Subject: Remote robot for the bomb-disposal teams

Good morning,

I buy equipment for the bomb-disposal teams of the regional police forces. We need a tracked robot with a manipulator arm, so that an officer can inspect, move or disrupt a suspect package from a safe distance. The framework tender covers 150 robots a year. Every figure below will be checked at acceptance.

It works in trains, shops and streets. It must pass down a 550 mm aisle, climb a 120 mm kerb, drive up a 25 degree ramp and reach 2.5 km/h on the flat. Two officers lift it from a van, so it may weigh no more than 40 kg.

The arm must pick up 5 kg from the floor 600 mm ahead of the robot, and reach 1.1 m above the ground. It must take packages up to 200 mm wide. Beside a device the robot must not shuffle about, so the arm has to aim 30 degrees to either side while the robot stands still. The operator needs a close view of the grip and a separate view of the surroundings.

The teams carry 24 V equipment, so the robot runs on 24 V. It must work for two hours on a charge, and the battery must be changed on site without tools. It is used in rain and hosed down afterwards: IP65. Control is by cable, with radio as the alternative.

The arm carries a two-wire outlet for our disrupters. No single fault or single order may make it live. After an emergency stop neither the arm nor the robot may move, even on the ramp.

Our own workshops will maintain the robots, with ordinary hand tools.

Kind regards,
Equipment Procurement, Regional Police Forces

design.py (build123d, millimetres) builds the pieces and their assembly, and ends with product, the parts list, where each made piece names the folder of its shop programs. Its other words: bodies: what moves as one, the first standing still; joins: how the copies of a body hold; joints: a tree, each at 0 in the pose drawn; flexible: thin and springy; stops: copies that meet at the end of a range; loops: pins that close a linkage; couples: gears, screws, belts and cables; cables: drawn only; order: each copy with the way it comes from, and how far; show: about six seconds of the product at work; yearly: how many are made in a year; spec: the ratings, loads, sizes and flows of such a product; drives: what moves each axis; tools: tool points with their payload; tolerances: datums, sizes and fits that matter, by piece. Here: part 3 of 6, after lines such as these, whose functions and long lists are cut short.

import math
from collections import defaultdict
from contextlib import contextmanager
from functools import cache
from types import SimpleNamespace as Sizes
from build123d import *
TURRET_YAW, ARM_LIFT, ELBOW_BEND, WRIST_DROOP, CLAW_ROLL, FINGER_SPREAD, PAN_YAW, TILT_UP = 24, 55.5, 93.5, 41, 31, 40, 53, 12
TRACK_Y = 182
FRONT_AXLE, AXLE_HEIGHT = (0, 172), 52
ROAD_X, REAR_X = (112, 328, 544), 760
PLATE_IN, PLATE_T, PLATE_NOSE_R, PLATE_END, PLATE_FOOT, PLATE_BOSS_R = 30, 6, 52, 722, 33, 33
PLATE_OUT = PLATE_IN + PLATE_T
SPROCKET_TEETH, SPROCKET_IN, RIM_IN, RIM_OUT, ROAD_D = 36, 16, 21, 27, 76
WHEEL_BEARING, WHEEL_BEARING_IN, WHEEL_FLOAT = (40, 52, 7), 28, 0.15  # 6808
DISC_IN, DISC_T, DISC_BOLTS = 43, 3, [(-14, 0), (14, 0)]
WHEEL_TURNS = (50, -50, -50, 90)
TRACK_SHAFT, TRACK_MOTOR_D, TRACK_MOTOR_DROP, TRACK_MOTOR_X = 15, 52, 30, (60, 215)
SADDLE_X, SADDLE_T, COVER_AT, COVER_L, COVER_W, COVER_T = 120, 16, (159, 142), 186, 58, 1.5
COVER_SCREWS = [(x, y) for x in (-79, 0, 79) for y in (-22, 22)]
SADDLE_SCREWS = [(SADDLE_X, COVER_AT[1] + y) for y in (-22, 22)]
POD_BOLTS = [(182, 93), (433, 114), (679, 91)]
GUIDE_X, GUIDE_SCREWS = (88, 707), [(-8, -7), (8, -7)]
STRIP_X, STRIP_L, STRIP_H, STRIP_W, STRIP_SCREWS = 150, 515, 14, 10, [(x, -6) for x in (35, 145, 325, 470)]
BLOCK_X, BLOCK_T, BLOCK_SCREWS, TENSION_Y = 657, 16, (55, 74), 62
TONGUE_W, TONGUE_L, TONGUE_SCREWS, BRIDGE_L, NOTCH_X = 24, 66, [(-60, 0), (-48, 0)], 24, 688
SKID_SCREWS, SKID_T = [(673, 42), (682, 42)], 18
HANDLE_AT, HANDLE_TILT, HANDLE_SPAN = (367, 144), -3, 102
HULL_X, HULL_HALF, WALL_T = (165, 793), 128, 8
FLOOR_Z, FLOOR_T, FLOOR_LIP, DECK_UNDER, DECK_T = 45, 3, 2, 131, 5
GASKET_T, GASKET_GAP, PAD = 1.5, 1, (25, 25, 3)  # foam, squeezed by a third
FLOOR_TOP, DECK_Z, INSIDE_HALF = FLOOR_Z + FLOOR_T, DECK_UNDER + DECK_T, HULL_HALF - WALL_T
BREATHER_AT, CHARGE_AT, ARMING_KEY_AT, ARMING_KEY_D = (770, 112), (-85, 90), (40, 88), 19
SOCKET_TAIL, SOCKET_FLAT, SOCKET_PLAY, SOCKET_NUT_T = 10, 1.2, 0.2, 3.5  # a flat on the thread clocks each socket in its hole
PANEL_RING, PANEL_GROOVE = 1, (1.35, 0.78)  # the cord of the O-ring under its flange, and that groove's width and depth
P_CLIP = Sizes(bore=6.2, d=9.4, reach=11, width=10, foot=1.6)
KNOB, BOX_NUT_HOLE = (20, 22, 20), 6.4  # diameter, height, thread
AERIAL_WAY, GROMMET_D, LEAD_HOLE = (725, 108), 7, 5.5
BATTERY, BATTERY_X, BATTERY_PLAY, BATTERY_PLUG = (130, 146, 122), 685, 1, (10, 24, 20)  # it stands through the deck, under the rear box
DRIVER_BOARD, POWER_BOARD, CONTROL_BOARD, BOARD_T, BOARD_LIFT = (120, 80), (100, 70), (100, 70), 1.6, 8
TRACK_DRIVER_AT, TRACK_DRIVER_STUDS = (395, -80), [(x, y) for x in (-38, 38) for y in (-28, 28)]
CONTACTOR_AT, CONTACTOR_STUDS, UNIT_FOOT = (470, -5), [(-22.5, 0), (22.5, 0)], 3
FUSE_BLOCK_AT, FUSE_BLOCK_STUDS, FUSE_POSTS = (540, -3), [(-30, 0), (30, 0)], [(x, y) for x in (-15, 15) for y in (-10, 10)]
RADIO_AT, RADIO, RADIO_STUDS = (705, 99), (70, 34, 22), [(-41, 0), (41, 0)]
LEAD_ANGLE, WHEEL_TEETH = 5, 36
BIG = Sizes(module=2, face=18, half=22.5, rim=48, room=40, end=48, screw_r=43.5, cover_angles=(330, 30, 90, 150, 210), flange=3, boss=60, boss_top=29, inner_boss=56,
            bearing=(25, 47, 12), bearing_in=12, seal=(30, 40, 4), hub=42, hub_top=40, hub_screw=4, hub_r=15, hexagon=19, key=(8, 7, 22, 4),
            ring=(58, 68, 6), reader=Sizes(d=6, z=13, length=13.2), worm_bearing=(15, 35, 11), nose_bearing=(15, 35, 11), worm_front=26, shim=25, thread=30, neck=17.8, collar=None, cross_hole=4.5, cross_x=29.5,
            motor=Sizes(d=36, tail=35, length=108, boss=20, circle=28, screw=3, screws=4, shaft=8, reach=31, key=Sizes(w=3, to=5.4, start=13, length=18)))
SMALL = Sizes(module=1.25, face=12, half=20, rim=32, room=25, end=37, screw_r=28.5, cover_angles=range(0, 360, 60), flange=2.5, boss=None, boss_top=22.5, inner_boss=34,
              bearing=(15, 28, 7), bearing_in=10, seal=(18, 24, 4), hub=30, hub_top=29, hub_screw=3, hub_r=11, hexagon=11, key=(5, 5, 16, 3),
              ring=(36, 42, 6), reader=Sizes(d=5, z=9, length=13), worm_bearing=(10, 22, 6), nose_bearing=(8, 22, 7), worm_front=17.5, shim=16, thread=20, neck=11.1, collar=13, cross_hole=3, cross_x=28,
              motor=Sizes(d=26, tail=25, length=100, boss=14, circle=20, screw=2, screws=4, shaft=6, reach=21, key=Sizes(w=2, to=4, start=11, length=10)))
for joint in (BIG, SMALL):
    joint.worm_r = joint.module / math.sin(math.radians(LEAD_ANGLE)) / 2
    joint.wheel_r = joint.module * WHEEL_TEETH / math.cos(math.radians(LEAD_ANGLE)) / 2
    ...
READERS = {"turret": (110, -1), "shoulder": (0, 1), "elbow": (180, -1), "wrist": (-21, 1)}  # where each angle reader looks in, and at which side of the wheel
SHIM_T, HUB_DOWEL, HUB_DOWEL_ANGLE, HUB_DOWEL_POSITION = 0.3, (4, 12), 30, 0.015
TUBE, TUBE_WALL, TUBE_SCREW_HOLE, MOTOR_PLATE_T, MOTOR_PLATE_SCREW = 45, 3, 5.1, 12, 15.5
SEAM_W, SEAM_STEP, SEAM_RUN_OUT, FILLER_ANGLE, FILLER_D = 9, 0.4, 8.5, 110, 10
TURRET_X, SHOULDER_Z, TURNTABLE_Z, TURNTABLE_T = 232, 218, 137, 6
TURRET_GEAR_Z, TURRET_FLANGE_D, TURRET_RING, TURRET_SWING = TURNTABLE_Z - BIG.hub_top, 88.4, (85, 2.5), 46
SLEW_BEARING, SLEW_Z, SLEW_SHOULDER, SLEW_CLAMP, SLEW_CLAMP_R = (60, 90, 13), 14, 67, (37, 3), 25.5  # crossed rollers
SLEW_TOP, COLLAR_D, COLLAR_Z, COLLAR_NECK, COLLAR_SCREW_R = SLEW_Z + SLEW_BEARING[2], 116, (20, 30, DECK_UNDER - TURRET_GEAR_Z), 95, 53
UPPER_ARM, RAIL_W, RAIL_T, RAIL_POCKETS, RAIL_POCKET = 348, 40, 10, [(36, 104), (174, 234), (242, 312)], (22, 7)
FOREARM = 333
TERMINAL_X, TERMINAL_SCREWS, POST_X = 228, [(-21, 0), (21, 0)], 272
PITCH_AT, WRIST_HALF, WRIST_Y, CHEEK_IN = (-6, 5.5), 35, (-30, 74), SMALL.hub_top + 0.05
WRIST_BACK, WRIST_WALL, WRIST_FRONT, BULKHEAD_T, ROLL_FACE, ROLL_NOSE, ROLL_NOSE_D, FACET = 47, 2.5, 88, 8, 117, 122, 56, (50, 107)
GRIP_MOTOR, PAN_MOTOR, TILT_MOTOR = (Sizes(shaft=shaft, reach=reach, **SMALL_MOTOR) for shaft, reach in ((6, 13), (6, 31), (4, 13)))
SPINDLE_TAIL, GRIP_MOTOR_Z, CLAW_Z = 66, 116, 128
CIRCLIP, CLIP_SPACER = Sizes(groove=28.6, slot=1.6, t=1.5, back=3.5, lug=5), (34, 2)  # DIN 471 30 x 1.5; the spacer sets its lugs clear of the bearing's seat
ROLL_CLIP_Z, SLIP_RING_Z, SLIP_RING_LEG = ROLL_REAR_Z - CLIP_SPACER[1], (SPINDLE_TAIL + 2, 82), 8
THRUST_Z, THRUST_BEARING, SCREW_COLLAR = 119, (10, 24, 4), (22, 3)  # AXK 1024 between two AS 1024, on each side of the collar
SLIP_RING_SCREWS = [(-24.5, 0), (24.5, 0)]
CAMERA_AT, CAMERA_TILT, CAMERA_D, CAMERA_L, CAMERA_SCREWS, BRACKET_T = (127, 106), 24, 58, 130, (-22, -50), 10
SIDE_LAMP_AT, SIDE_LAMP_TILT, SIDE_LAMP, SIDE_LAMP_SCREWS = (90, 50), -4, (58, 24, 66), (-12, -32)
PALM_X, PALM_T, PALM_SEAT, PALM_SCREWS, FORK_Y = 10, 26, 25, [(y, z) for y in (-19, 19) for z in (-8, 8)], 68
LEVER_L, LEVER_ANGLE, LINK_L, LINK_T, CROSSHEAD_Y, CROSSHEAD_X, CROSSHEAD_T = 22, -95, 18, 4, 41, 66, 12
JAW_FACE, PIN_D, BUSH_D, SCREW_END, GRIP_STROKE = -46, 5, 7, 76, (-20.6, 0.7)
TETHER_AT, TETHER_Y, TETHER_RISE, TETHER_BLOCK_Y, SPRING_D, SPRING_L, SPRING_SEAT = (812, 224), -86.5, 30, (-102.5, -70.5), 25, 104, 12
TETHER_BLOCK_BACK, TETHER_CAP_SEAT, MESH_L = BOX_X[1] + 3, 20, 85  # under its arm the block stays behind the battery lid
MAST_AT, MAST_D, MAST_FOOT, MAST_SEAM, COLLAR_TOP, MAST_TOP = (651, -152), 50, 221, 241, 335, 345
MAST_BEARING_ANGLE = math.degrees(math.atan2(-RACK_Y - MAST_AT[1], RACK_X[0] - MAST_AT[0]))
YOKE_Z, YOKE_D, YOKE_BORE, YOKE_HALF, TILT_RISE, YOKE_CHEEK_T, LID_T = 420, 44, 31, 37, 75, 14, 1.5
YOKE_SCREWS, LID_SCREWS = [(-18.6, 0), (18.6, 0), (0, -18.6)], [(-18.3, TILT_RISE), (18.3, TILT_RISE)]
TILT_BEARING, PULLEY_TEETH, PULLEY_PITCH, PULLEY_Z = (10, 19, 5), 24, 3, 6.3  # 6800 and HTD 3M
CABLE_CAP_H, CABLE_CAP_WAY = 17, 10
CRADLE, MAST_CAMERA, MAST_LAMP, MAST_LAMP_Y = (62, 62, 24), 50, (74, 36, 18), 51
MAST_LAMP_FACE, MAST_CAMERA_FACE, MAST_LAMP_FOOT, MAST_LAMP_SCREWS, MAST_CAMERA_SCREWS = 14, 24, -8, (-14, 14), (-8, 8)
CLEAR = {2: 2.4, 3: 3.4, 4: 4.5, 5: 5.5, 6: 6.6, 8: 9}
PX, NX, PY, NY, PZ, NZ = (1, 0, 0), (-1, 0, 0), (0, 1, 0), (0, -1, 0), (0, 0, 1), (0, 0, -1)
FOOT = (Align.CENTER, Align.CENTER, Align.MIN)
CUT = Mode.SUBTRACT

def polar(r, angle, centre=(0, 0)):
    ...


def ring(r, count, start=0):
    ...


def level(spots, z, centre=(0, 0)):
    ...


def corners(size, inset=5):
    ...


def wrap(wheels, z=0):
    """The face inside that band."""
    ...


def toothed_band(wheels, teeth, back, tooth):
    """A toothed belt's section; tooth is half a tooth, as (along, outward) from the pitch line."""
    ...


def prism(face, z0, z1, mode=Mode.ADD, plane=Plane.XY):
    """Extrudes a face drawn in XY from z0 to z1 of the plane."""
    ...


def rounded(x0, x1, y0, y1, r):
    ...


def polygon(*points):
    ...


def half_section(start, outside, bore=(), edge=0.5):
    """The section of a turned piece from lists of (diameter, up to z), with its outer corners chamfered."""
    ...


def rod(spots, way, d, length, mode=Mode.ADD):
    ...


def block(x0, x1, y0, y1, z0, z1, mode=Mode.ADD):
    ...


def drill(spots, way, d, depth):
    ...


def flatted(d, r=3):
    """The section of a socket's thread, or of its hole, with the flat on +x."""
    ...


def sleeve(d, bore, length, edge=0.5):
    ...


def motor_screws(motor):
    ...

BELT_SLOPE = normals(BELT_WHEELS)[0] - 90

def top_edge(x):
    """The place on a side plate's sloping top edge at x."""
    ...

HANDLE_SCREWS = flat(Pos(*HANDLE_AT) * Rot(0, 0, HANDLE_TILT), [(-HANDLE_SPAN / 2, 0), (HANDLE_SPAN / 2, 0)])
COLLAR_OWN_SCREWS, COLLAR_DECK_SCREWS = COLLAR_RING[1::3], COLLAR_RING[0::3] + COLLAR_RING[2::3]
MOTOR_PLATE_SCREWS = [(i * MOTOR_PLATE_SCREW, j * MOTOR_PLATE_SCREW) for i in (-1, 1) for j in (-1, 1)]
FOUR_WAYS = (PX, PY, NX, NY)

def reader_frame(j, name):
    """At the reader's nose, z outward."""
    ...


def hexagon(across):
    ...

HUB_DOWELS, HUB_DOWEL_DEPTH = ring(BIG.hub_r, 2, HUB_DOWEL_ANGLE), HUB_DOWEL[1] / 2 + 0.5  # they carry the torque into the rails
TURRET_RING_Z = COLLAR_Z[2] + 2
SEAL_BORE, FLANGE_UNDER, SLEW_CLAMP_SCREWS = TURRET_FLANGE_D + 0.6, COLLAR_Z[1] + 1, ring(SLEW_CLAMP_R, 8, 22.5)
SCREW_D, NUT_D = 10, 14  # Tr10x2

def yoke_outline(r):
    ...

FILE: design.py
def yoke_lid():
    prism(yoke_outline(YOKE_D / 2), 0, LID_T)
    drill(level(YOKE_SCREWS + LID_SCREWS, 0), PZ, CLEAR[3], LID_T)


def make_belt_lid():
    with BuildPart() as lid:
        yoke_lid()
    return lid.part


def make_cable_lid():
    with BuildPart() as lid:
        yoke_lid()
        drill([(0, 0, 0)], PZ, 24, LID_T)
    return lid.part


def make_cable_cap():
    with BuildPart() as cap:
        revolve(half_section(0, [(YOKE_D, CABLE_CAP_H)], [(28, CABLE_CAP_H - 2), (0, CABLE_CAP_H)]), Axis.Z)
        drill(level(YOKE_SCREWS, 0), PZ, CLEAR[3], CABLE_CAP_H)
        drill([(0, 0, CABLE_CAP_WAY)], PY, LEAD_HOLE, YOKE_D)
    return cap.part


def trunnion_blank():
    """z = 0 lies on the cheek's inner face."""
    side = CRADLE[0] / 2 - YOKE_HALF
    with BuildPart() as pin:
        revolve(half_section(side - 5.5, [(10.05, side), (24, -0.8), (12.5, 0), (TILT_BEARING[0], YOKE_CHEEK_T - 0.5)], edge=0.3), Axis.Z)
    return pin.part


def make_trunnion():
    d = TILT_BEARING[0]
    with BuildPart() as pin:
        add(trunnion_blank())
        block(0.375 * d, d, -d / 2, d / 2, PULLEY_Z, YOKE_CHEEK_T, CUT)  # the pulley's flat
    return pin.part


def make_camera_cradle():
    """z along the camera's axis, y up."""
    x, y, z = (size / 2 for size in CRADLE)
    inside = MAST_CAMERA / 2
    with BuildPart() as cradle:
        prism(wrap([(-x + 2, y - 2, 2), (x - 2, y - 2, 2), (x - 10, 10 - y, 10), (10 - x, 10 - y, 10)]), -z, z)
        prism(rounded(-inside - 0.2, inside + 0.2, -inside, inside + 0.3, 5.5), -z, z, CUT)
        drill([(-x, 0, 0)], PX, 10, 2 * x)
        drill([(s, 0, MAST_LAMP_FOOT) for s in MAST_LAMP_SCREWS], PY, 3, y)
        drill([(s, 0, 0) for s in MAST_CAMERA_SCREWS], NY, CLEAR[3], y)
    return cradle.part


# ================================================================ standard parts, to their sizes
CAP_HEAD, BUTTON_HEAD, KEY_SIZE = {2: 3.8, 3: 5.5, 4: 7, 5: 8.5, 6: 10}, {3: 5.7, 4: 7.6, 5: 9.5, 6: 10.5, 8: 14}, {2: 1.5, 3: 2, 4: 2.5, 5: 3, 6: 4, 8: 5}
HEX_HEAD = {6: (10, 4), 8: (13, 5.3)}
SCREW_NORMS = {"Cap screw": "ISO4762", "Button screw": "ISO7380", "Countersunk screw": "ISO10642", "Hex bolt": "ISO4017", "Set screw": "ISO4026"}


def make_screw(kind, m, length):
    top = {"Cap screw": m, "Button screw": 0.55 * m}.get(kind, 0)
    with BuildPart() as screw:
        rod([(0, 0, 0)], NZ, m, length)
        if kind == "Cap screw":
            Cylinder(CAP_HEAD[m] / 2, m, align=FOOT)
        elif kind == "Button screw":
            r = BUTTON_HEAD[m] / 2
            with BuildSketch(Plane.XZ):
                with BuildLine():
                    Polyline((0.45 * r, top), (0, top), (0, 0), (r, 0), (r, 0.15 * top))
                    RadiusArc((r, 0.15 * top), (0.45 * r, top), -1.1 * r)
                make_face()
            revolve(axis=Axis.Z)
        elif kind == "Countersunk screw":
            with Locations(Plane((0, 0, 0), z_dir=NZ)):
                Cone(1.12 * m, m / 2, 0.62 * m, align=FOOT)
        elif kind == "Hex bolt":
            prism(hexagon(HEX_HEAD[m][0]), 0, HEX_HEAD[m][1])
        if kind != "Hex bolt":
            prism(hexagon(m / 2 if kind == "Set screw" else KEY_SIZE[m]), top - 0.4 * m, top, CUT)
    return screw.part


def make_floor_screw():
    shoulder = FLOOR_T + GASKET_GAP
    with BuildPart() as screw:
        revolve(half_section(-shoulder - 8, [(4, -shoulder), (5, 0), (9, 4)], edge=0.1), Axis.Z)
        prism(hexagon(KEY_SIZE[4]), 2, 4, CUT)
    return screw.part


def make_blind_standoff():  # the hexagon head, which embeds itself in the sheet, is drawn as a tight land
    with BuildPart() as standoff:
        revolve(half_section(0, [(4.29, FLOOR_T), (4.2, BOARD_LIFT)], [(0, BOARD_LIFT - 4), (3, BOARD_LIFT)], 0), Axis.Z)
    return standoff.part


def make_nut(across, m, height, collar=0):
    with BuildPart() as nut:
        prism(hexagon(across), 0, height)
        if collar:
            rod([(0, 0, height)], PZ, across - 0.8, collar)
        drill([(0, 0, 0)], PZ, m, height + collar)
    return nut.part


def make_washer(bore, d, t):
    return sleeve(d, bore, t, 0)


def make_inner_ring(bore, d, width):
    return sleeve(bore + 0.32 * (d - bore), bore, width, 0.3)


def make_outer_ring(bore, d, width):
    return sleeve(d, bore + 0.32 * (d - bore) + 0.6, width, 0.3)


def make_shaft_seal(bore, d, width):
    with BuildPart() as seal:
        revolve(polygon(*[(r, 0, z) for r, z in [(d / 2, 0), (d / 2, width), (bore / 2 + 0.6, width), (bore / 2, 1), (bore / 2 + 1, 0.5), (bore / 2 + 1.4, width - 1), (d / 2 - 0.8, width - 1), (d / 2 - 0.8, 0)]]), Axis.Z)
    return seal.part


def make_o_ring(bore, cord):
    with BuildPart() as part:
        Torus((bore + cord) / 2, cord / 2)
    return part.part


def make_key(width, height, length, _):
    with BuildPart() as key:
        block(0, height, -width / 2, width / 2, -length / 2, length / 2)
    return key.part


def make_clip(groove, d, t, mouth):
    with BuildPart() as clip:
        Cylinder(d / 2, t, align=FOOT)
        drill([(0, 0, 0)], PZ, groove, t)
        block(0, d, -mouth / 2, mouth / 2, 0, t, CUT)
    return clip.part


def make_circlip():
    r, tip = CIRCLIP.groove / 2, 1.8
    eyes = [polar(r + CIRCLIP.lug / 2, s * 13) for s in (-1, 1)]
    with BuildPart() as clip:
        rod([((tip - CIRCLIP.back) / 2, 0, 0)], PZ, CIRCLIP.groove + CIRCLIP.back + tip, CIRCLIP.t)
        rod(level(eyes, 0), PZ, CIRCLIP.lug, CIRCLIP.t)
        drill([(0, 0, 0)], PZ, CIRCLIP.groove + 0.02, CIRCLIP.t)
        drill(level(eyes, 0), PZ, 2, CIRCLIP.t)
        block(0, CIRCLIP.groove, -1.5, 1.5, 0, CIRCLIP.t, CUT)
    return clip.part


def make_p_clip():
    """Its screw stands on the origin, and the cable runs along x."""
    with BuildPart() as clip:
        block(-P_CLIP.width / 2, P_CLIP.width / 2, -5, P_CLIP.reach, 0, P_CLIP.foot)
        eye = [(-P_CLIP.width / 2, P_CLIP.reach, P_CLIP.d / 2 + 0.1)]
        rod(eye, PX, P_CLIP.d, P_CLIP.width)
        drill(eye, PX, P_CLIP.bore, P_CLIP.width)
        drill([(0, 0, 0)], PZ, 5.3, P_CLIP.foot)
    return clip.part


SLEW_PITCH_R, SLEW_ROLLER = 37.1, 3.5  # the rollers' circle, and half a roller's diagonal


def slew_ring(edge_r, race_r):
    """One ring of the crossed roller bearing; the row of rollers is drawn as a ridge on the inner one"""
    width, middle = SLEW_BEARING[2], SLEW_BEARING[2] / 2
    inward = math.copysign(0.6, race_r - edge_r)
    section = [(edge_r, 0.6), (edge_r + inward, 0), (race_r, 0), (race_r, middle - SLEW_ROLLER), (race_r + SLEW_ROLLER, middle),
               (race_r, middle + SLEW_ROLLER), (race_r, width), (edge_r + inward, width), (edge_r, width - 0.6)]
    with BuildPart() as part:
        revolve(polygon(*[(r, 0, z) for r, z in section]), Axis.Z)
    return part.part


def make_slew_outer_ring():
    return slew_ring(SLEW_BEARING[1] / 2, SLEW_PITCH_R + 0.15)


def make_slew_inner_ring():
    return slew_ring(SLEW_BEARING[0] / 2, SLEW_PITCH_R - 0.15)


def make_gearmotor(motor):
    with BuildPart() as case:
        revolve(half_section(-motor.length, [(motor.tail, -0.4 * motor.length), (motor.d, 0), (motor.boss, 1.5)], [(0, -5), (motor.shaft + 0.1, 1.5)], 0.3), Axis.Z)
        drill(level(motor_screws(motor), 0), NZ, motor.screw, 6)
    return case.part


def make_motor_shaft(motor):
    r, key = motor.shaft / 2, motor.key
    with BuildPart() as shaft:
        rod([(0, 0, -5)], PZ, motor.shaft - 0.02, motor.reach + 5)
        if key:
            rod([(0, 0, -5)], PZ, motor.shaft, key.start + key.length + 5)  # the keyed seat; an end that runs on past it is a sliding fit for an outboard bearing
            block(0, key.to - 0.2, -key.w / 2, key.w / 2, key.start, key.start + key.length)
        else:
            block(0.75 * r, r, -r, r, 3, motor.reach, CUT)
    return shaft.part


def make_track_gearmotor():
    x0, x1 = TRACK_MOTOR_X
    with BuildPart() as case:
        prism(wrap([(0, 0, 36), (x0 - 14, -TRACK_MOTOR_DROP + 6, 14), (x0 - 14, -TRACK_MOTOR_DROP - 4, 14), (-18, -TRACK_MOTOR_DROP, 15)]), 0.5 - SPROCKET_IN, SPROCKET_IN - 0.5)
        rod([(x0 - 1, -TRACK_MOTOR_DROP, 0)], PX, TRACK_MOTOR_D, x1 - x0 + 1)
        drill([(0, 0, -SPROCKET_IN)], PZ, TRACK_SHAFT + 5.1, 2 * SPROCKET_IN)
    return case.part


def make_track_shaft():
    with BuildPart() as shaft:
        revolve(half_section(1 - DISC_IN, [(TRACK_SHAFT, -SPROCKET_IN), (TRACK_SHAFT + 5, SPROCKET_IN), (TRACK_SHAFT, DISC_IN - 1)], edge=0.3), Axis.Z)
        block(-2.5, 2.5, 0, TRACK_SHAFT / 2 + 2, SPROCKET_IN + 2, DISC_IN - 3)
        block(-2.5, 2.5, 0, TRACK_SHAFT / 2 + 2, 3 - DISC_IN, -SPROCKET_IN - 2)
    return shaft.part


def make_handle():
    x, drop, r, out = HANDLE_SPAN / 2, -35, 13, 15
    with BuildPart() as handle:
        with BuildLine(Plane.XY.offset(out)):
            FilletPolyline((-x, 0), (-x, drop), (x, drop), (x, 0), radius=r)
        with BuildSketch(Plane((-x, 0, out), z_dir=NY)):
            Circle(3.2)
        sweep()
        rod([(-x, 0, 0), (x, 0, 0)], PZ, 12, 21)
        drill([(-x, 0, 0), (x, 0, 0)], PZ, 5, 9)
    return handle.part


def make_battery():
    front, top = -BATTERY[0] / 2, BATTERY[2] - 10
    with BuildPart() as pack:
        Box(*BATTERY, align=FOOT)
        fillet(pack.edges().filter_by(Axis.Z), 4)
        block(front - BATTERY_PLUG[0], front, -BATTERY_PLUG[1] / 2, BATTERY_PLUG[1] / 2, top - BATTERY_PLUG[2], top)  # its keyed plug
    return pack.part


def make_battery_pad():
    with BuildPart() as pad:
        Box(*PAD, align=FOOT)
    return pad.part


def make_track_driver():
    with BuildPart() as driver:
        block(-45, 45, -35, 35, 0, UNIT_FOOT)
        block(-32, 32, -33, 33, UNIT_FOOT, 25)
        block(32, 44, -20, 20, UNIT_FOOT, 20)  # terminals
        drill(level(TRACK_DRIVER_STUDS, 0), PZ, CLEAR[4], UNIT_FOOT)
    return driver.part


def make_contactor():
    with BuildPart() as relay:
        block(-28, 28, -15, 15, 0, UNIT_FOOT)
        block(-17, 17, -15, 15, UNIT_FOOT, 38)
        rod([(-13, 0, 38), (13, 0, 38)], PZ, 6, 8)  # terminals
        drill(level(CONTACTOR_STUDS, 0), PZ, CLEAR[4], UNIT_FOOT)
    return relay.part


def make_fuse_block():
    with BuildPart() as fuses:
        block(-36, 36, -20, 20, 0, UNIT_FOOT)
        block(-24, 24, -20, 20, UNIT_FOOT, 16)
        for y in (-10, 10):
            block(-8, 8, y - 6, y + 6, 16, 23)  # a fuse
        rod(level(FUSE_POSTS, 16), PZ, 8, 10)
        drill(level(FUSE_BLOCK_STUDS, 0), PZ, CLEAR[4], UNIT_FOOT)
    return fuses.part


def make_radio():
    with BuildPart() as radio:
        Box(RADIO[0] + 24, RADIO[1], UNIT_FOOT, align=FOOT)
        Box(*RADIO, align=FOOT)
        drill(level(RADIO_STUDS, 0), PZ, CLEAR[4], UNIT_FOOT)
    return radio.part


def make_knob():
    d, height, length = KNOB
    with BuildPart() as knob:
        revolve(half_section(-length, [(5, 0), (12, height - 7), (d, height)]), Axis.Z)
        drill(level(ring(d / 2 + 0.8, 12), height - 7), PZ, 3, 7)
        drill([(0, 0, height)], NZ, d - 7, 1.5)
        rod([(0, 0, height)], NZ, 6, 1.5)
    return knob.part


def make_blind_nut():  # the collar, which embeds itself in the sheet, is drawn as a tight land
    with BuildPart() as nut:
        revolve(half_section(-10, [(6.4, -3), (8.7, 0), (BOX_NUT_HOLE + 0.09, 1.4)], [(0, -7), (5, 1.4)], 0), Axis.Z)
    return nut.part


def make_filler_plug():
    with BuildPart() as plug:
        rod([(0, 0, 0)], NZ, FILLER_D, 7)
        prism(hexagon(5), -4, 0, CUT)
    return plug.part


DETENT_PIN_D = 5  # pin diameter
DETENT_PIN_GRIP = 20  # grip length, shoulder to ball
DETENT_PIN_TIP = 6  # length past the grip
DETENT_PIN_BALL = 2  # ball diameter
DETENT_PIN_OUT = 0.45  # how far the ball stands out
DETENT_PIN_SHOULDER = 8  # shoulder diameter
DETENT_PIN_ST = 2  # shoulder thickness
DETENT_PIN_TAB = 8  # height of the flattened end above the shoulder
DETENT_PIN_TT = 3  # thickness of the flattened end
DETENT_PIN_EYE = 2.4  # hole for the ring
DETENT_PIN_WIRE = 1.5  # ring wire
DETENT_PIN_RING = 22  # ring, outer diameter


def make_detent_pin_pin():
    up, down = (Align.CENTER, Align.CENTER, Align.MIN), (Align.CENTER, Align.CENTER, Align.MAX)
    with BuildPart() as pin:
        Cylinder(DETENT_PIN_D / 2, DETENT_PIN_ST + DETENT_PIN_TAB, align=up)
        fillet(pin.edges().sort_by(Axis.Z)[-1], 0.8)
        with Locations((DETENT_PIN_TT / 2 + DETENT_PIN_D, 0, DETENT_PIN_ST), (-DETENT_PIN_TT / 2 - DETENT_PIN_D, 0, DETENT_PIN_ST)):  # flats at the end
            Box(2 * DETENT_PIN_D, 2 * DETENT_PIN_D, DETENT_PIN_TAB, align=up, mode=Mode.SUBTRACT)
        with Locations(Location((0, 0, DETENT_PIN_ST + DETENT_PIN_TAB - DETENT_PIN_EYE / 2 - 1.5), (0, 90, 0))):
            Cylinder(DETENT_PIN_EYE / 2, 2 * DETENT_PIN_D, mode=Mode.SUBTRACT)
        Cylinder(DETENT_PIN_SHOULDER / 2, DETENT_PIN_ST, align=up)
        chamfer(pin.edges().filter_by(GeomType.CIRCLE).group_by(SortBy.RADIUS)[-1], 0.3)
        Cylinder(DETENT_PIN_D / 2, DETENT_PIN_GRIP + DETENT_PIN_TIP, align=down)
        chamfer(pin.edges().sort_by(Axis.Z)[0], 0.15 * DETENT_PIN_D)
        with Locations((DETENT_PIN_D / 2 + DETENT_PIN_OUT - DETENT_PIN_BALL / 2, 0, -DETENT_PIN_GRIP - DETENT_PIN_BALL / 2)):
            Sphere(DETENT_PIN_BALL / 2)
    return pin.part


def make_detent_pin_ring():
    with BuildPart() as ring:
        middle = DETENT_PIN_ST + DETENT_PIN_TAB - DETENT_PIN_EYE / 2 - 1.5 + (DETENT_PIN_RING - DETENT_PIN_WIRE) / 2
        with Locations(Location((0, 0, middle), (90, 0, 0))):
            Torus((DETENT_PIN_RING - DETENT_PIN_WIRE) / 2, DETENT_PIN_WIRE / 2)
    return ring.part


def make_lead_boot():
    with BuildPart() as part:
        add(make_grommet(LEAD_HOLE, 3))
        with Locations((0, 0, 1)):
            Cone(3.4, 2.2, 24, align=FOOT)
        drill([(0, 0, 0)], PZ, 3.1, 25)
    return part.part


def make_gland(m, thread_l, bore):
    with BuildPart() as gland:
        revolve(half_section(-thread_l, [(m, 5), (m + 3, 18)], [(bore, 18)], 0.5), Axis.Z)
        prism(Face(hexagon(m + 3).outer_wire(), [Wire.make_circle(m / 2 - 1)]), 0, 3.5)
    return gland.part


def make_tether_grip():  # the mesh is drawn as a plain sleeve
    with BuildPart() as grip:
        add(make_gland(12, WALL_T, 6.4))
        revolve(half_section(17, [(8.4, MESH_L)], [(6.4, MESH_L)], 0), Axis.Z)
    return grip.part


def make_breather():
    with BuildPart() as vent:
        revolve(half_section(-WALL_T, [(12, 3), (15, 6)], [(7, 3), (0, 6)]), Axis.Z)
        prism(Face(hexagon(17).outer_wire(), [Wire.make_circle(5)]), 0, 3)
    return vent.part


def make_grommet(hole, lead):
    with BuildPart() as bush:
        revolve(half_section(-5, [(hole + 0.8, 0), (hole + 2, 1)], [(lead + 0.1, 1)], 0.3), Axis.Z)
    return bush.part


SMALL_SOCKET, BIG_SOCKET = Sizes(panel=16, flats=18, barrel=15, neck=9, front=12, top=17), Sizes(panel=20, flats=25, barrel=24, neck=26, front=23, top=34)
AERIAL_SOCKET = Sizes(panel=16, flats=18, barrel=15, neck=20, front=15.9, top=33)  # N type, 5/8-24 UNEF
FIRING_SOCKET = Sizes(panel=12, flats=14, barrel=11, neck=6, front=8, top=13)  # M8: no other plug of the robot fits it
CODING_A, CODING_B = (0,), (120, 240)  # where the keys stand in a socket's mouth; neither coding takes the other's plug
SMALL_PLUG, LARGE_PLUG = (26, 48), (36, 72)  # height, reach
STRAIGHT_PLUG_L, TETHER_PLUG_L, FIRING_PLUG_L, MARKER = 52, 70, 30, (10, 8.4, 6)
AERIAL_NUT, AERIAL_D, AERIAL_L = (20, 18), 9, 110  # the wrist camera passes close beside the rod


def coding_keys(size, coding, play=0, mode=Mode.ADD):
    wall = size.front / 2 - 1.5
    for angle in coding:
        prism(Rot(0, 0, angle) * rounded(wall - 0.8 - play, wall + 0.5, -0.7 - play, 0.7 + play, 0.2), size.top - 6, size.top, mode)


def sealing_flange(panel, height):
    """Round a panel thread, with the groove for its O-ring."""
    r, (width, depth) = panel / 2 + PANEL_RING, PANEL_GROOVE
    rod([(0, 0, 0)], PZ, panel + 4.6, height)
    prism(Face(Wire.make_circle(r + width / 2), [Wire.make_circle(r - width / 2)]), 0, depth, CUT)


def make_socket(size, coding=()):
    with BuildPart() as socket:
        revolve(half_section(0, [(size.panel, 3), (size.barrel, size.neck), (size.front, size.top)], [(0, size.top - 6), (size.front - 3, size.top)], 0.4), Axis.Z)
        prism(hexagon(size.flats), 0, 3)
        if size in (SMALL_SOCKET, BIG_SOCKET):
            prism(flatted(size.panel), -SOCKET_TAIL, 0)
            sealing_flange(size.panel, 1.4)
        else:
            rod([(0, 0, 0)], NZ, size.panel, SOCKET_TAIL)
        if size is BIG_SOCKET:
            drill(level(ring(size.barrel / 2 + 1.4, 12), 7), PZ, 4, size.neck - 7)  # flutes
        coding_keys(size, coding)
    return socket.part


def plug_mouth(size, coding):
    """The coupling thread, and the insert with its keyways."""
    drill([(0, 0, size.neck)], PZ, size.front, size.top - size.neck + 1)
    rod([(0, 0, size.top + 1)], NZ, size.front - 3.2, 6)
    coding_keys(size, coding, 0.1, CUT)


def grip_rings(d, start, count):
    for k in range(count):
        prism(Face(Wire.make_circle(d), [Wire.make_circle(d / 2 - 0.5)]), start + 4 * k, start + 4 * k + 1, CUT)


def boot(start, way, d, tail, length):
    """A plug's ribbed strain relief."""
    for k in range(5):
        rod([Vector(start) + Vector(way) * (k * length / 5)], way, d - (d - tail) * k / 4, length / 5 - 1.2)
    rod([start], way, tail - 1.5, length)


def make_angled_plug(size, height, reach, coding):
    """Its cable leaves toward +x."""
    d = size.front + 4
    with BuildPart() as plug:
        rod([(0, 0, size.neck)], PZ, d, height)
        if size is SMALL_SOCKET:
            grip_rings(d, size.neck + 2.5, 3)
        z = size.neck + height - d / 2 + 1
        with Locations((d / 4, 0, z)):
            Box(d, d - 4, d - 4)
        rod([(0, 0, z)], PX, d - 5, reach * 0.62)
        boot((reach * 0.62, 0, z), PX, d - 6, size.front / 2 + 2, reach * 0.38)
        plug_mouth(size, coding)
    return plug.part


def make_straight_plug(coding):
    size, half = SMALL_SOCKET, STRAIGHT_PLUG_L / 2
    with BuildPart() as plug:
        revolve(half_section(size.neck, [(17, size.neck + half)], edge=1), Axis.Z)
        grip_rings(17, size.neck + 4, 5)
        boot((0, 0, size.neck + half), PZ, 15.5, 11.5, half)
        plug_mouth(size, coding)
    return plug.part


def make_tapered_plug(size, length, tail):
    d, nut = size.front + 5, size.neck + 0.4 * length
    with BuildPart() as plug:
        revolve(half_section(size.neck, [(d, nut)], edge=1), Axis.Z)
        with Locations((0, 0, nut)):
            Cone(d / 2 - 1.5, tail / 2, 0.6 * length, align=FOOT)
        plug_mouth(size, CODING_A)
    return plug.part


def make_aerial():
    size = AERIAL_SOCKET
    with BuildPart() as aerial:
        revolve(half_section(size.neck, [(AERIAL_NUT[0], size.neck + AERIAL_NUT[1]), (AERIAL_D, size.neck + AERIAL_L)], edge=1), Axis.Z)
        plug_mouth(size, ())
    return aerial.part


def make_charge_socket():
    with BuildPart() as socket:
        rod([(0, 0, 0)], NZ, 16, 9)
        prism(rounded(-17, 17, -10, 10, 3), 0, 5.5)
        drill([(-8, 0, 5.5), (8, 0, 5.5)], NZ, 9, 4)
    return socket.part


def make_stop_button():
    with BuildPart() as button:
        revolve(half_section(-28, [(19, -10), (22, 0), (32, 5), (26, 10), (14, 12)], edge=1.5), Axis.Z)
        prism(Face(Wire.make_circle(10), [Wire.make_circle(9)]), 9.4, 10, CUT)
    return button.part


def make_arming_switch():
    with BuildPart() as switch:
        revolve(half_section(-30, [(15, 0), (23, 3)], edge=0.8), Axis.Z)
        prism(flatted(ARMING_KEY_D), -SOCKET_TAIL, 0)
        sealing_flange(ARMING_KEY_D, 2)
        block(-1, 1, -4, 4, -8, 3, CUT)
    return switch.part


def make_main_switch():
    with BuildPart() as switch:
        revolve(half_section(-22, [(10, -7), (12, 12), (7, 17), (5, 30)], edge=1), Axis.Z)
        prism(hexagon(15), 0, 4)
    return switch.part


def make_angle_reader():
    with BuildPart() as reader:
        revolve(half_section(0, [(BIG.reader.d, BIG.reader.length), (11, 19)]), Axis.Z)
    return reader.part


def make_tube_plug():
    inside = TUBE / 2 - TUBE_WALL
    with BuildPart() as plug:
        prism(rounded(-TUBE / 2, TUBE / 2, -TUBE / 2, TUBE / 2, 2), 0, 2)
        prism(rounded(-inside, inside, -inside, inside, 2), -7, 0)
        prism(rounded(1.2 - inside, inside - 1.2, 1.2 - inside, inside - 1.2, 1), -7, 0, CUT)
    return plug.part


def make_lens(d, leds=0, led=0, glass=0):
    """A window, with a ring of lamps on it."""
    with BuildPart() as lens:
        Cylinder(d / 2, 1.5, align=FOOT)
        if leds:
            rod(level(ring(d / 2 - led / 2 - 0.5, leds), 1.5), PZ, led, 1)
        if glass:
            rod([(0, 0, 1.5)], PZ, glass, 1)
    return lens.part


FRONT_LAMP_RISE, FRONT_LAMP_FACE = 21, 15


def make_front_lamp():
    """It shines along +z; y = 0 is its foot."""
    outline = [(0, FRONT_LAMP_RISE + 2, 18.5), (14, 7, 7), (-14, 7, 7)]
    with BuildPart() as lamp:
        prism(wrap(outline), -20, FRONT_LAMP_FACE)
        fillet(lamp.edges().group_by(Axis.Z)[0], 6)
        fillet(lamp.edges().group_by(Axis.Z)[-1], 2)
        drill([(0, FRONT_LAMP_RISE, FRONT_LAMP_FACE)], NZ, 28, 3)
        rod([(x, y, FRONT_LAMP_FACE) for x, y in ((0, 38.3), (15, 6), (-15, 6))], PZ, 4.5, 1)
        drill([(0, 0, 0)], PY, 5, 10)
    return lamp.part


def make_wrist_camera():
    """It looks along +z; its foot lies at -x."""
    r = CAMERA_D / 2
    with BuildPart() as camera:
        revolve(half_section(-CAMERA_L, [(CAMERA_D - 8, -CAMERA_L + 14), (CAMERA_D - 2, -12), (CAMERA_D - 14, -7)], edge=1.5), Axis.Z)
        block(-r - 1, -r + 6, -12, 12, -64, -14)
        drill([(-r - 1, 0, z) for z in CAMERA_SCREWS], PX, 5, 9)
    return camera.part


def make_camera_bezel():
    with BuildPart() as bezel:
        revolve(half_section(-12, [(CAMERA_D, 0)], [(CAMERA_D - 14, 0)], 2.5), Axis.Z)
    return bezel.part


def twin_lamp(size, pitch, lens):
    """It shines along +z from z = 0, its two lamps on x."""
    prism(wrap([(size[1] / 2 - size[0] / 2, 0, size[1] / 2), (size[0] / 2 - size[1] / 2, 0, size[1] / 2)]), -size[2], 0)
    drill([(-pitch / 2, 0, 0), (pitch / 2, 0, 0)], NZ, lens, 2.5)


def make_side_lamp():
    with BuildPart() as lamp:
        twin_lamp(SIDE_LAMP, 34, 16)
        rod([(14, -SIDE_LAMP[1] / 2, -16)], NY, 5, 1)  # the heads of its own screws
        rod([(0, -3, 0)], PZ, 3.5, 1)
        drill([(0, SIDE_LAMP[1] / 2, z) for z in SIDE_LAMP_SCREWS], NY, 4, 8)
    return lamp.part


def make_side_lamp_plug():
    with BuildPart() as plug:
        prism(rounded(-SIDE_LAMP[0] / 2 - 9, -SIDE_LAMP[0] / 2, -6, 6, 2), -SIDE_LAMP[2] - 4, -SIDE_LAMP[2] + 20)
    return plug.part


def make_mast_lamp():
    foot = CRADLE[1] / 2 - MAST_LAMP_Y
    with BuildPart() as lamp:
        twin_lamp(MAST_LAMP, 30, 26)
        block(-20, 20, foot, foot + 4.5, -CRADLE[2] / 2 - MAST_LAMP_FACE, -6)
        with BuildSketch():
            SlotOverall(*MAST_LAMP[:2])
            SlotOverall(MAST_LAMP[0] - 6, MAST_LAMP[1] - 6, mode=CUT)
        extrude(amount=1.5)  # the bezel
        rod([(0, -14, 0)], PZ, 5, 2.5)
        drill([(x, foot, MAST_LAMP_FOOT - MAST_LAMP_FACE) for x in MAST_LAMP_SCREWS], PY, CLEAR[3], 4.5)
    return lamp.part


def make_mast_camera():
    half = MAST_CAMERA / 2
    with BuildPart() as camera:
        prism(rounded(-half, half, -half, half, 6), -36, MAST_CAMERA_FACE)
        drill([(0, 0, MAST_CAMERA_FACE)], NZ, 36, 1)
        drill([(0, 0, MAST_CAMERA_FACE)], NZ, 26, 3)
        rod(level(corners((MAST_CAMERA, 36), 4.5), MAST_CAMERA_FACE), PZ, 5, 1)
        drill([(x, -half, 0) for x in MAST_CAMERA_SCREWS], PY, 3, 6)
    return camera.part


def make_terminal_base():
    with BuildPart() as base:
        prism(rounded(-26, 26, -15, 15, 2), 0, 3)
        block(-16, 16, -13, 13, 3, 7)
        drill(level(TERMINAL_SCREWS, 0), PZ, CLEAR[3], 3)
        drill([(0, 0, 0)], PZ, 10, 2)
    return base.part


def make_terminal_lever():
    with BuildPart() as lever:
        prism(polygon((-11, 7), (11, 7), (11, 12), (-5, 14), (-11, 18)), -5.5, 5.5, plane=Plane.YZ)
    return lever.part


def make_slip_stator():
    """It stands on two legs, between which the circlip turns."""
    foot = WRIST_FRONT - SLIP_RING_LEG
    with BuildPart() as stator:
        revolve(half_section(SLIP_RING_Z[0], [(42, SLIP_RING_Z[1])], [(31.2, SLIP_RING_Z[1])], 0.3), Axis.Z)
        for x, _ in SLIP_RING_SCREWS:
            block(*sorted((x * 0.8, x)), -4, 4, foot, SLIP_RING_Z[1])
            block(x - 3, x + 3, -4, 4, foot, WRIST_FRONT)
        drill(level(SLIP_RING_SCREWS, WRIST_FRONT), NZ, CLEAR[2], SLIP_RING_LEG)
    return stator.part

def make_lead_screw():
    """Its end takes the motor's shaft, which only turns it."""
    end, r, collar = CLAW_Z - PALM_X + SCREW_END, GRIP_MOTOR.shaft / 2, THRUST_Z + THRUST_BEARING[2]
    socket = GRIP_MOTOR_Z + GRIP_MOTOR.reach + 0.5
    with BuildPart() as screw:
        revolve(half_section(THRUST_Z + 0.2, [(SCREW_D, collar), (SCREW_COLLAR[0], collar + SCREW_COLLAR[1]), (SCREW_D, end)], [(2 * r, socket), (0, end - 10), (4, end)], 0.3), Axis.Z)
        block(0.75 * r, r + 0.5, -r + 0.5, r - 0.5, THRUST_Z + 0.6, socket)
    return screw.part


def make_lead_nut():
    with BuildPart() as nut:
        revolve(half_section(-CROSSHEAD_T / 2, [(NUT_D + 0.06, CROSSHEAD_T / 2), (18, CROSSHEAD_T / 2 + 2)], [(SCREW_D + 0.1, CROSSHEAD_T / 2 + 2)], 0.3), Axis.Z)
    return nut.part


PULLEY_R = PULLEY_TEETH * PULLEY_PITCH / (2 * math.pi)


def make_pulley(bore):
    with BuildPart() as pulley:
        Cylinder(PULLEY_R - 0.38, 7, align=FOOT)
        drill(level(ring(PULLEY_R - 0.7, PULLEY_TEETH), 0), PZ, 2, 7)
        drill([(0, 0, 0)], PZ, bore + 0.04, 7)
        block(0.375 * bore + 0.02, bore / 2 + 0.5, -bore / 2, bore / 2, 0, 7)
    return pulley.part


def make_tilt_belt():
    with BuildPart() as belt:
        teeth = round(2 * TILT_RISE / PULLEY_PITCH) + PULLEY_TEETH
        prism(toothed_band([(0, 0, PULLEY_R), (0, TILT_RISE, PULLEY_R)], teeth, 0.85, [(0.45, -1.45), (0.9, -0.35)]), 0, 6)
    return belt.part


def make_tether_spring():
    # Close-wound; the coils are drawn as rings
    coils, r = 26, SPRING_D / 2
    step = SPRING_L / coils
    ridges = [(r - drop, (k + f) * step) for k in range(coils) for drop, f in ((0.7, 0), (0.35, 0.25), (0, 0.5), (0.35, 0.75))]
    with BuildPart() as spring:
        with BuildSketch(Plane.XZ):
            with BuildLine():
                Spline(*ridges, (r - 0.7, SPRING_L))
                Polyline((r - 0.7, SPRING_L), (r - 3, SPRING_L), (r - 3, 0), ridges[0])
            make_face()
        revolve(axis=Axis.Z)
    return spring.part


# ================================================================ where each copy goes, and in which order
# Every screw but the knobs' is set in medium thread-locker. Faces of hull, gearboxes, boxes and lids, and screws and studs that pierce the hull, are bedded in anaerobic sealant.
# Worm boxes, roll gears and lead screw are packed with polyglycol gear grease, NLGI 00, with EP additives.
places, bodies, joins, order = defaultdict(list), defaultdict(list, hull=[]), [], []
joints, stops, couples, loops, drives, benches = [], [], [], [], [], [order]


def spot_of(frame, point=(0, 0, 0)):
    return [round(v, 4) for v in (frame * Pos(*point)).position]


def way_of(frame, way=PZ):
    return [round(v, 6) for v in ((frame * Pos(*way)).position - frame.position).normalized()]


def facing(origin, z, x=None):
    return Plane(origin, x_dir=x, z_dir=z).location


FLIP = Rot(180, 0, 0)


def put(piece, place, body="hull"):
    places[piece].append(place)
    bodies[body].append(name := f"{piece}-{len(places[piece])}")
    return name


def step(copies, way=None, travel=60, **more):
    benches[-1].append({"put": copies, **({"from": way, "travel": travel} if way and benches[-1] else {}), **more})


def fit(piece, place, body="hull", come=PZ, travel=60, on=None, join="press"):
    """One copy, which comes along its own direction "come"."""
    step([name := put(piece, place, body)], way_of(place, come), travel)
    if on:
        joins.append([name, on, join])
    return name


def fit_all(piece, frames, body="hull", come=PZ, travel=60, on=None, join="press"):
    step(names := [put(piece, frame, body) for frame in frames], way_of(frames[0], come), travel)
    joins.extend([name, on, join] for name in names if on)
    return names


def fit_unit(parts, way, travel=60):
    """The parts of one bought unit: (piece, place, body)."""
    step(names := [put(*part) for part in parts], way, travel)
    return names


def screws(kind, m, length, frame, spots, way, body="hull", travel=None, sealed_on=None):
    """way: where the shanks point."""
    name = f"{kind} screw M{m}x{length}".replace("Hex screw", "Hex bolt")
    return fit_all(name, [frame * facing(spot, Vector(way) * -1) for spot in spots], body, PZ, travel or length + 2, sealed_on, "glue")


def bearing(size, place, housing, still, turning, come=PZ, travel=30):
    """Gives the inner ring, to be joined to its shaft."""
    outer, inner = fit_unit([(f"Bearing {size} outer ring", place, still), (f"Bearing {size} inner ring", place, turning)], way_of(place, come), travel)
    joins.append([outer, housing, "press"])
    return inner


@contextmanager
def bench(name, way, travel=150, **more):
    """What is built aside and then brought in as one."""
    benches.append([])
    yield
    order.append({"group": name, "steps": benches.pop()})
    step(["@" + name], way, travel, **more)


def hinge(name, on, moves, frame, axis=PZ, **more):
    joints.append({"name": name, "type": "hinge", "on": on, "moves": moves, "at": spot_of(frame), "axis": way_of(frame, axis), **more})


def drive(joint, by, rated, peak, speed, brake=False):
    drives.append({"joint": joint, "by": by, "rated": rated, "peak": peak, "speed": speed, "brake": brake})


WORLD, UPRIGHT = Location(), Rot(90, 0, 0)
TURRET = Pos(TURRET_X, 0, 0) * Rot(0, 0, TURRET_YAW)
TURRET_GEARS = Pos(TURRET_X, 0, TURRET_GEAR_Z)
SHOULDER = TURRET * Pos(0, 0, SHOULDER_Z) * UPRIGHT
ARM = SHOULDER * Rot(0, 0, ARM_LIFT)
ELBOW = ARM * Pos(UPPER_ARM, 0) * Rot(0, 0, ELBOW_BEND)
WRIST_GEARS = ELBOW * Pos(FOREARM, -BIG.centres - SMALL.centres) * Rot(0, 0, 180)
WRIST_SIDE = WRIST_GEARS * Rot(0, 0, WRIST_DROOP) * Rot(0, 180, 0) * Pos(-PITCH_AT[0], -PITCH_AT[1])  # x forward, y up
WRIST = WRIST_SIDE * Rot(0, 90, 0)
SPINDLE = WRIST * Rot(0, 0, CLAW_ROLL)
CLAW = SPINDLE * Pos(0, 0, CLAW_Z - PALM_X) * Rot(0, -90, 0)
MAST = Pos(*MAST_AT) * Rot(0, 0, MAST_BEARING_ANGLE)
PAN = Pos(*MAST_AT) * Rot(0, 0, PAN_YAW)
YOKE = PAN * facing((0, 0, YOKE_Z), PY, NX)  # x forward, y up, z along the cross tube
HEAD = PAN * facing((0, 0, YOKE_Z + TILT_RISE), NX, NY) * Rot(-TILT_UP, 0, 0)  # z forward, y up


def track(side, out):
    """out: +1 where the pod's z points away from the hull."""
    pod, word, sprockets = Pos(0, -out * TRACK_Y) * UPRIGHT, side.lower(), f"{side.lower()} sprockets"
    wheels = [(pod * Pos(x, AXLE_HEIGHT) * Rot(0, 0, turn), f"{word} wheel {k + 1}") for k, (x, turn) in enumerate(zip((*ROAD_X, REAR_X), WHEEL_TURNS))]
    front = (pod * Pos(*FRONT_AXLE) * Rot(0, 0, BELT_SLOPE), sprockets)
    outward, rings = way_of(pod, (0, 0, out)), defaultdict(list)
    face = lambda s, frame, z: frame * Pos(0, 0, s * z) * (WORLD if s > 0 else FLIP)

    def plate(s, which):
        name = fit(f"{side} {which} plate", pod * Pos(0, 0, PLATE_IN if s > 0 else -PLATE_OUT))
        for frame, body in [front] + wheels[:3]:
            rings[body].append(bearing("6808", face(s, frame, WHEEL_BEARING_IN), name, "hull", body, NZ))
        if which == "outer":
            fit("Carry handle", pod * Pos(*HANDLE_AT, s * PLATE_OUT) * Rot(0, 0, HANDLE_TILT) * Rot(0, 90 - 90 * s, 0))
            screws("Countersunk", 5, 12, pod, level(HANDLE_SCREWS, s * PLATE_IN), (0, 0, s))
        fit("Slide strip", pod * top_edge(STRIP_X) * Pos(0, 0, PLATE_IN - STRIP_W if s > 0 else -PLATE_IN), come=(0, 0, -s))
        screws("Countersunk", 3, 16, pod * top_edge(STRIP_X), level(STRIP_SCREWS, s * PLATE_OUT), (0, 0, -s))

    def cheek(s):
        frame = face(s, pod * Pos(REAR_X, AXLE_HEIGHT), PLATE_IN)
        with bench(f"{word} cheek {s + 2}", way_of(frame), 40):
            name = fit("Tension cheek", frame)
            rings[wheels[3][1]].append(bearing("6808", face(s, wheels[3][0], WHEEL_BEARING_IN), name, "hull", wheels[3][1], NZ))
        screws("Countersunk", 4, 12, frame, level(TONGUE_SCREWS, PLATE_T), NZ)

    bolts = [face(out, pod * Pos(*at), 0) for at in POD_BOLTS]
    fit_all("Pod standoff", [bolt * Pos(0, 0, HULL_HALF - TRACK_Y) for bolt in bolts], on=f"{side} hull side-1", join="glue")
    with bench(f"{word} track", outward, 120):
        plate(-out, "inner")
        with bench(f"{word} drive", outward, 90):
            motor = fit_unit([("Track gearmotor", pod * Pos(*FRONT_AXLE), "hull"), ("Track gearmotor shaft", front[0], sprockets)], None)
            fit("Motor saddle", pod * facing((SADDLE_X, COVER_AT[1], 0), PX, NZ), travel=120)
            halves = [fit("Sprocket", front[0] * Rot(0, 90 - 90 * s, 0), sprockets, on=motor[1]) for s in (out, -out)]
        drums = [fit("Road wheel", frame, body, (0, 0, out), 100) for frame, body in wheels[:3]]
        with bench(f"{word} tensioner", outward, 90):
            fit("Tension block", pod * Pos(BLOCK_X, 0))
            screws("Hex", 8, 60, pod, [(BLOCK_X - BLOCK_T / 2, TENSION_Y, 0)], PX)
            fit("Lock nut M8", pod * facing((BLOCK_X + BLOCK_T / 2, TENSION_Y, 0), PX))
        fit_all("Pod sleeve", [pod * Pos(*at, -PLATE_IN) for at in POD_BOLTS], come=(0, 0, out), travel=90)
        with bench(f"{word} outer side", outward, 60):
            plate(out, "outer")
        for s in (out, -out):
            screws("Countersunk", 4, 12, pod, level(SADDLE_SCREWS, s * PLATE_OUT), (0, 0, -s))
            screws("Button", 4, 12, pod, [(BLOCK_X, y, s * PLATE_OUT) for y in BLOCK_SCREWS], (0, 0, -s))
        with bench(f"{word} rear yoke", list(PX), 70):
            fit("Tension bridge", pod * Pos(REAR_X, AXLE_HEIGHT))
            cheek(-out)
            drums.append(fit("Road wheel", *wheels[3], (0, 0, out), 100))
            cheek(out)
        belt = fit("Track belt", pod, come=(0, 0, out), travel=120)
        for s in (out, -out):
            fit("Motor cover", face(s, pod * Pos(*COVER_AT), PLATE_OUT))
            screws("Button", 3, 6, pod, level(COVER_SCREWS, s * (PLATE_OUT + COVER_T), COVER_AT), (0, 0, -s))
            fit_all("Belt guide", guides := [pod * top_edge(x) * Pos(0, 0, s * PLATE_OUT) * Rot(0, 90 - 90 * s, 0) for x in GUIDE_X])
            for guide in guides:
                screws("Cap", 3, 12, guide, level(GUIDE_SCREWS, 8), NZ)
            for frame, body in [front] + wheels:
                fit("Front disc" if body == sprockets else "Road disc", face(s, frame, DISC_IN), body)
                seats = face(s, frame, DISC_IN + DISC_T)
                if s == out or frame.position.X < HULL_X[0]:  # beside the hull there is no room for washers
                    fit_all("Washer M6", [seats * Pos(*at) for at in DISC_BOLTS], body)
                    seats *= Pos(0, 0, 1.6)
                screws("Hex", 6, 12, seats, level(DISC_BOLTS, 0), NZ, body)
        fit(f"{side} skid", pod * Pos(0, 0, out * PLATE_OUT), come=(0, 0, out))
        screws("Cap", 3, 20, pod, level(SKID_SCREWS, out * (PLATE_OUT + SKID_T - 4)), (0, 0, -out))
    fit_all("Washer M8", [bolt * Pos(0, 0, PLATE_OUT) for bolt in bolts])
    fit_all("Hex bolt M8x120", [bolt * Pos(0, 0, PLATE_OUT + 1.6) for bolt in bolts], travel=125)
    inside = [bolt * Pos(0, 0, INSIDE_HALF - TRACK_Y) * FLIP for bolt in bolts]
    fit_all("Washer M8", inside, travel=22, on=f"{side} hull side-1", join="glue")
    fit_all("Lock nut M8", [washer * Pos(0, 0, 1.6) for washer in inside], travel=20)
    joins.extend([inner, half, "press"] for inner, half in zip(rings[sprockets], halves[::-1]))
    hinge(f"{word} track", "hull", sprockets, front[0])
    drive(f"{word} track", motor, 15, 30, 840, True)
    for (frame, body), drum in zip(wheels, drums):
        joins.extend([inner, drum, "press"] for inner in rings[body])
        hinge(body, "hull", body, frame)
        couples.append({"follows": body, "drive": f"{word} track", "between": [drum, halves[0]], "belt": belt})


def tube_frame(j, frame):
    return frame * facing((j.end, -j.centres, 0), PX, PZ)


def tube_screws(frame, body):
    for way in FOUR_WAYS:
        screws("Button", 5, 10, frame, [Vector(way) * (TUBE / 2) + Vector(0, 0, MOTOR_PLATE_T / 2)], Vector(way) * -1, body)


def slewing_ring(frame, spun, housing, shaft):
    """The turret's upper bearing, with its flange, collar and seal."""
    with bench("slewing ring", list(PZ), 40):
        flange = fit("Turret flange", spun, "turret")
        fit("Turret O-ring", spun * Pos(0, 0, TURRET_RING_Z), "turret", travel=20)
        fit("Turret collar", frame, come=NZ, travel=40)
        outer, inner = fit_unit([(f"Slewing bearing {part} ring", frame * Pos(0, 0, SLEW_Z), body) for part, body in (("outer", "hull"), ("inner", "turret"))], list(NZ), 30)
        fit("Slew clamp", clamp := spun * Pos(0, 0, SLEW_Z - SLEW_CLAMP[1]), "turret", NZ)
        screws("Countersunk", 3, 10, clamp, level(SLEW_CLAMP_SCREWS, 0), PZ, "turret")
    screws("Countersunk", 4, 12, frame, level(COLLAR_OWN_SCREWS, COLLAR_Z[2]), NZ)
    joins.extend([[outer, housing, "press"], [inner, flange, "press"], [flange, shaft, "press"]])


def worm_joint(name, j, frame, turn, still, moving, motor, plate_piece="Motor plate", plate_length=MOTOR_PLATE_T):
    """A gearbox on the body "still", whose shaft stands at "turn" degrees and belongs to "moving". Gives the shaft's frame, the shaft and the motor."""
    big, fast = j is BIG, f"{name} worm"
    named = lambda large, small: large if big else small
    spun, plate = frame * Rot(0, 0, turn), tube_frame(j, frame)
    axle = frame * facing((0, -j.centres, 0), PX, PY) * Rot(0, 0, 180 - WHEEL_TEETH * turn)
    housing = fit(f"{name.capitalize()} housing", frame, still)
    nose = bearing(named("7202", "708"), axle * Pos(0, 0, -j.worm_nose), housing, still, fast, travel=100)

    def cover(side):
        with bench(f"{name} cover {len(rings) + 1}", way_of(side), 50):
            lid = fit(named("Gear cover", "Wrist cover"), side, still)
            rings.append(bearing(named("6005", "6902"), side * Pos(0, 0, j.bearing_in), lid, still, moving, NZ))
            fit(named("Hub seal", "Wrist seal"), side * Pos(0, 0, j.boss_top - j.seal[2]), still, on=lid)
        screws("Countersunk", 3, 8, side, [(*polar(j.screw_r, a), j.half + j.flange) for a in j.cover_angles], NZ, still)

    rings, wheel_frame = [], spun if READERS[name][1] > 0 else spun * FLIP
    cover(frame * Rot(0, 180, 0))
    with bench(f"{name} wheel set", way_of(frame), 75):
        shaft = fit(named("Joint shaft", "Wrist shaft"), spun, moving)
        for side in (0, 180):
            fit(named("Wheel key", "Wrist key"), spun * Rot(0, 0, side) * Pos(j.bearing[0] / 2 - j.key[3], 0), moving, PX, on=shaft)
        wheel = fit(named("Worm wheel", "Wrist wheel"), wheel_frame, moving)
        fit(named("Angle ring", "Wrist angle ring"), wheel_frame * Pos(0, 0, j.face / 2), moving, on=wheel, join="glue")
    if name == "turret":
        slewing_ring(frame, spun, housing, shaft)
    else:
        cover(frame)
    joins.extend([inner, shaft, "press"] for inner in rings)
    with bench(f"{name} worm", way_of(plate), 100, lead=round(j.lead, 4), at=spot_of(axle)):  # screwed in through the wheel's throat
        screw = fit(named("Worm", "Wrist worm"), axle, fast)
        tail = bearing(named("7202", "7900"), axle * Pos(0, 0, j.worm_rear), housing, still, fast)
    joins.append([tail, screw, "press"])
    joins.append([nose, screw, "glue"])  # medium-strength anaerobic retaining compound, on degreased steel, keeps the ring from creeping; the neck takes the thrust
    fit(named("Angle reader", "Wrist angle reader"), frame * reader_frame(j, name), still, travel=22)  # the box is dry until the worm is in, and is then greased through this hole
    fit(named("Worm shim", "Wrist shim"), plate * Pos(0, 0, 2), still, travel=20)  # picked to take the end play out of the two bearings
    with bench(f"{name} motor", way_of(plate), 40):
        fit(plate_piece, plate, still)
        unit = fit_unit([(motor, plate * Pos(0, 0, MOTOR_PLATE_T) * FLIP, still), (motor + " shaft", axle * Pos(0, 0, j.end + MOTOR_PLATE_T) * FLIP, fast)], way_of(plate), 70)
        screws("Cap", j.motor.screw, 10, plate, level(motor_screws(j.motor), 6), PZ, still)
    screws("Cap", 4, plate_length + 8, plate, level(MOTOR_PLATE_SCREWS, plate_length), NZ, still)
    hinge(fast, still, fast, axle)
    couples.append({"follows": fast, "drive": name, "ratio": WHEEL_TEETH if name == "elbow" else -WHEEL_TEETH, "between": [screw, wheel]})
    return spun, shaft, unit


def hubs(piece, sides, shaft, body):
    for side in sides:
        name = fit(piece, side, body, travel=25, on=shaft)
        if piece == "Joint hub":
            fit_all("Dowel 4x12", [side * Pos(*spot, BIG.hub_top - HUB_DOWEL[1] / 2) for spot in HUB_DOWELS], body, travel=10, on=name)


def socket(piece, place, body="hull"):
    return fit(piece, place, body, travel=35)


def sealed(piece, place, panel, body="hull", travel=35):
    """A socket or switch on its O-ring."""
    fit(f"Panel O-ring M{panel}", place * Pos(0, 0, PANEL_GROOVE[1] / 2), body, travel=5)
    fit(piece, place, body, travel=travel)


def clocked(piece, place, panel, wall):
    """The same in a D-hole, with its nut behind the wall."""
    sealed(piece, place, panel)
    fit(f"Panel nut M{panel}", place * Pos(0, 0, -wall) * FLIP, travel=35)


HULL_ENDS, HULL_SIDES = ("Hull front-1", "Hull rear-1"), ("Left hull side-1", "Right hull side-1")
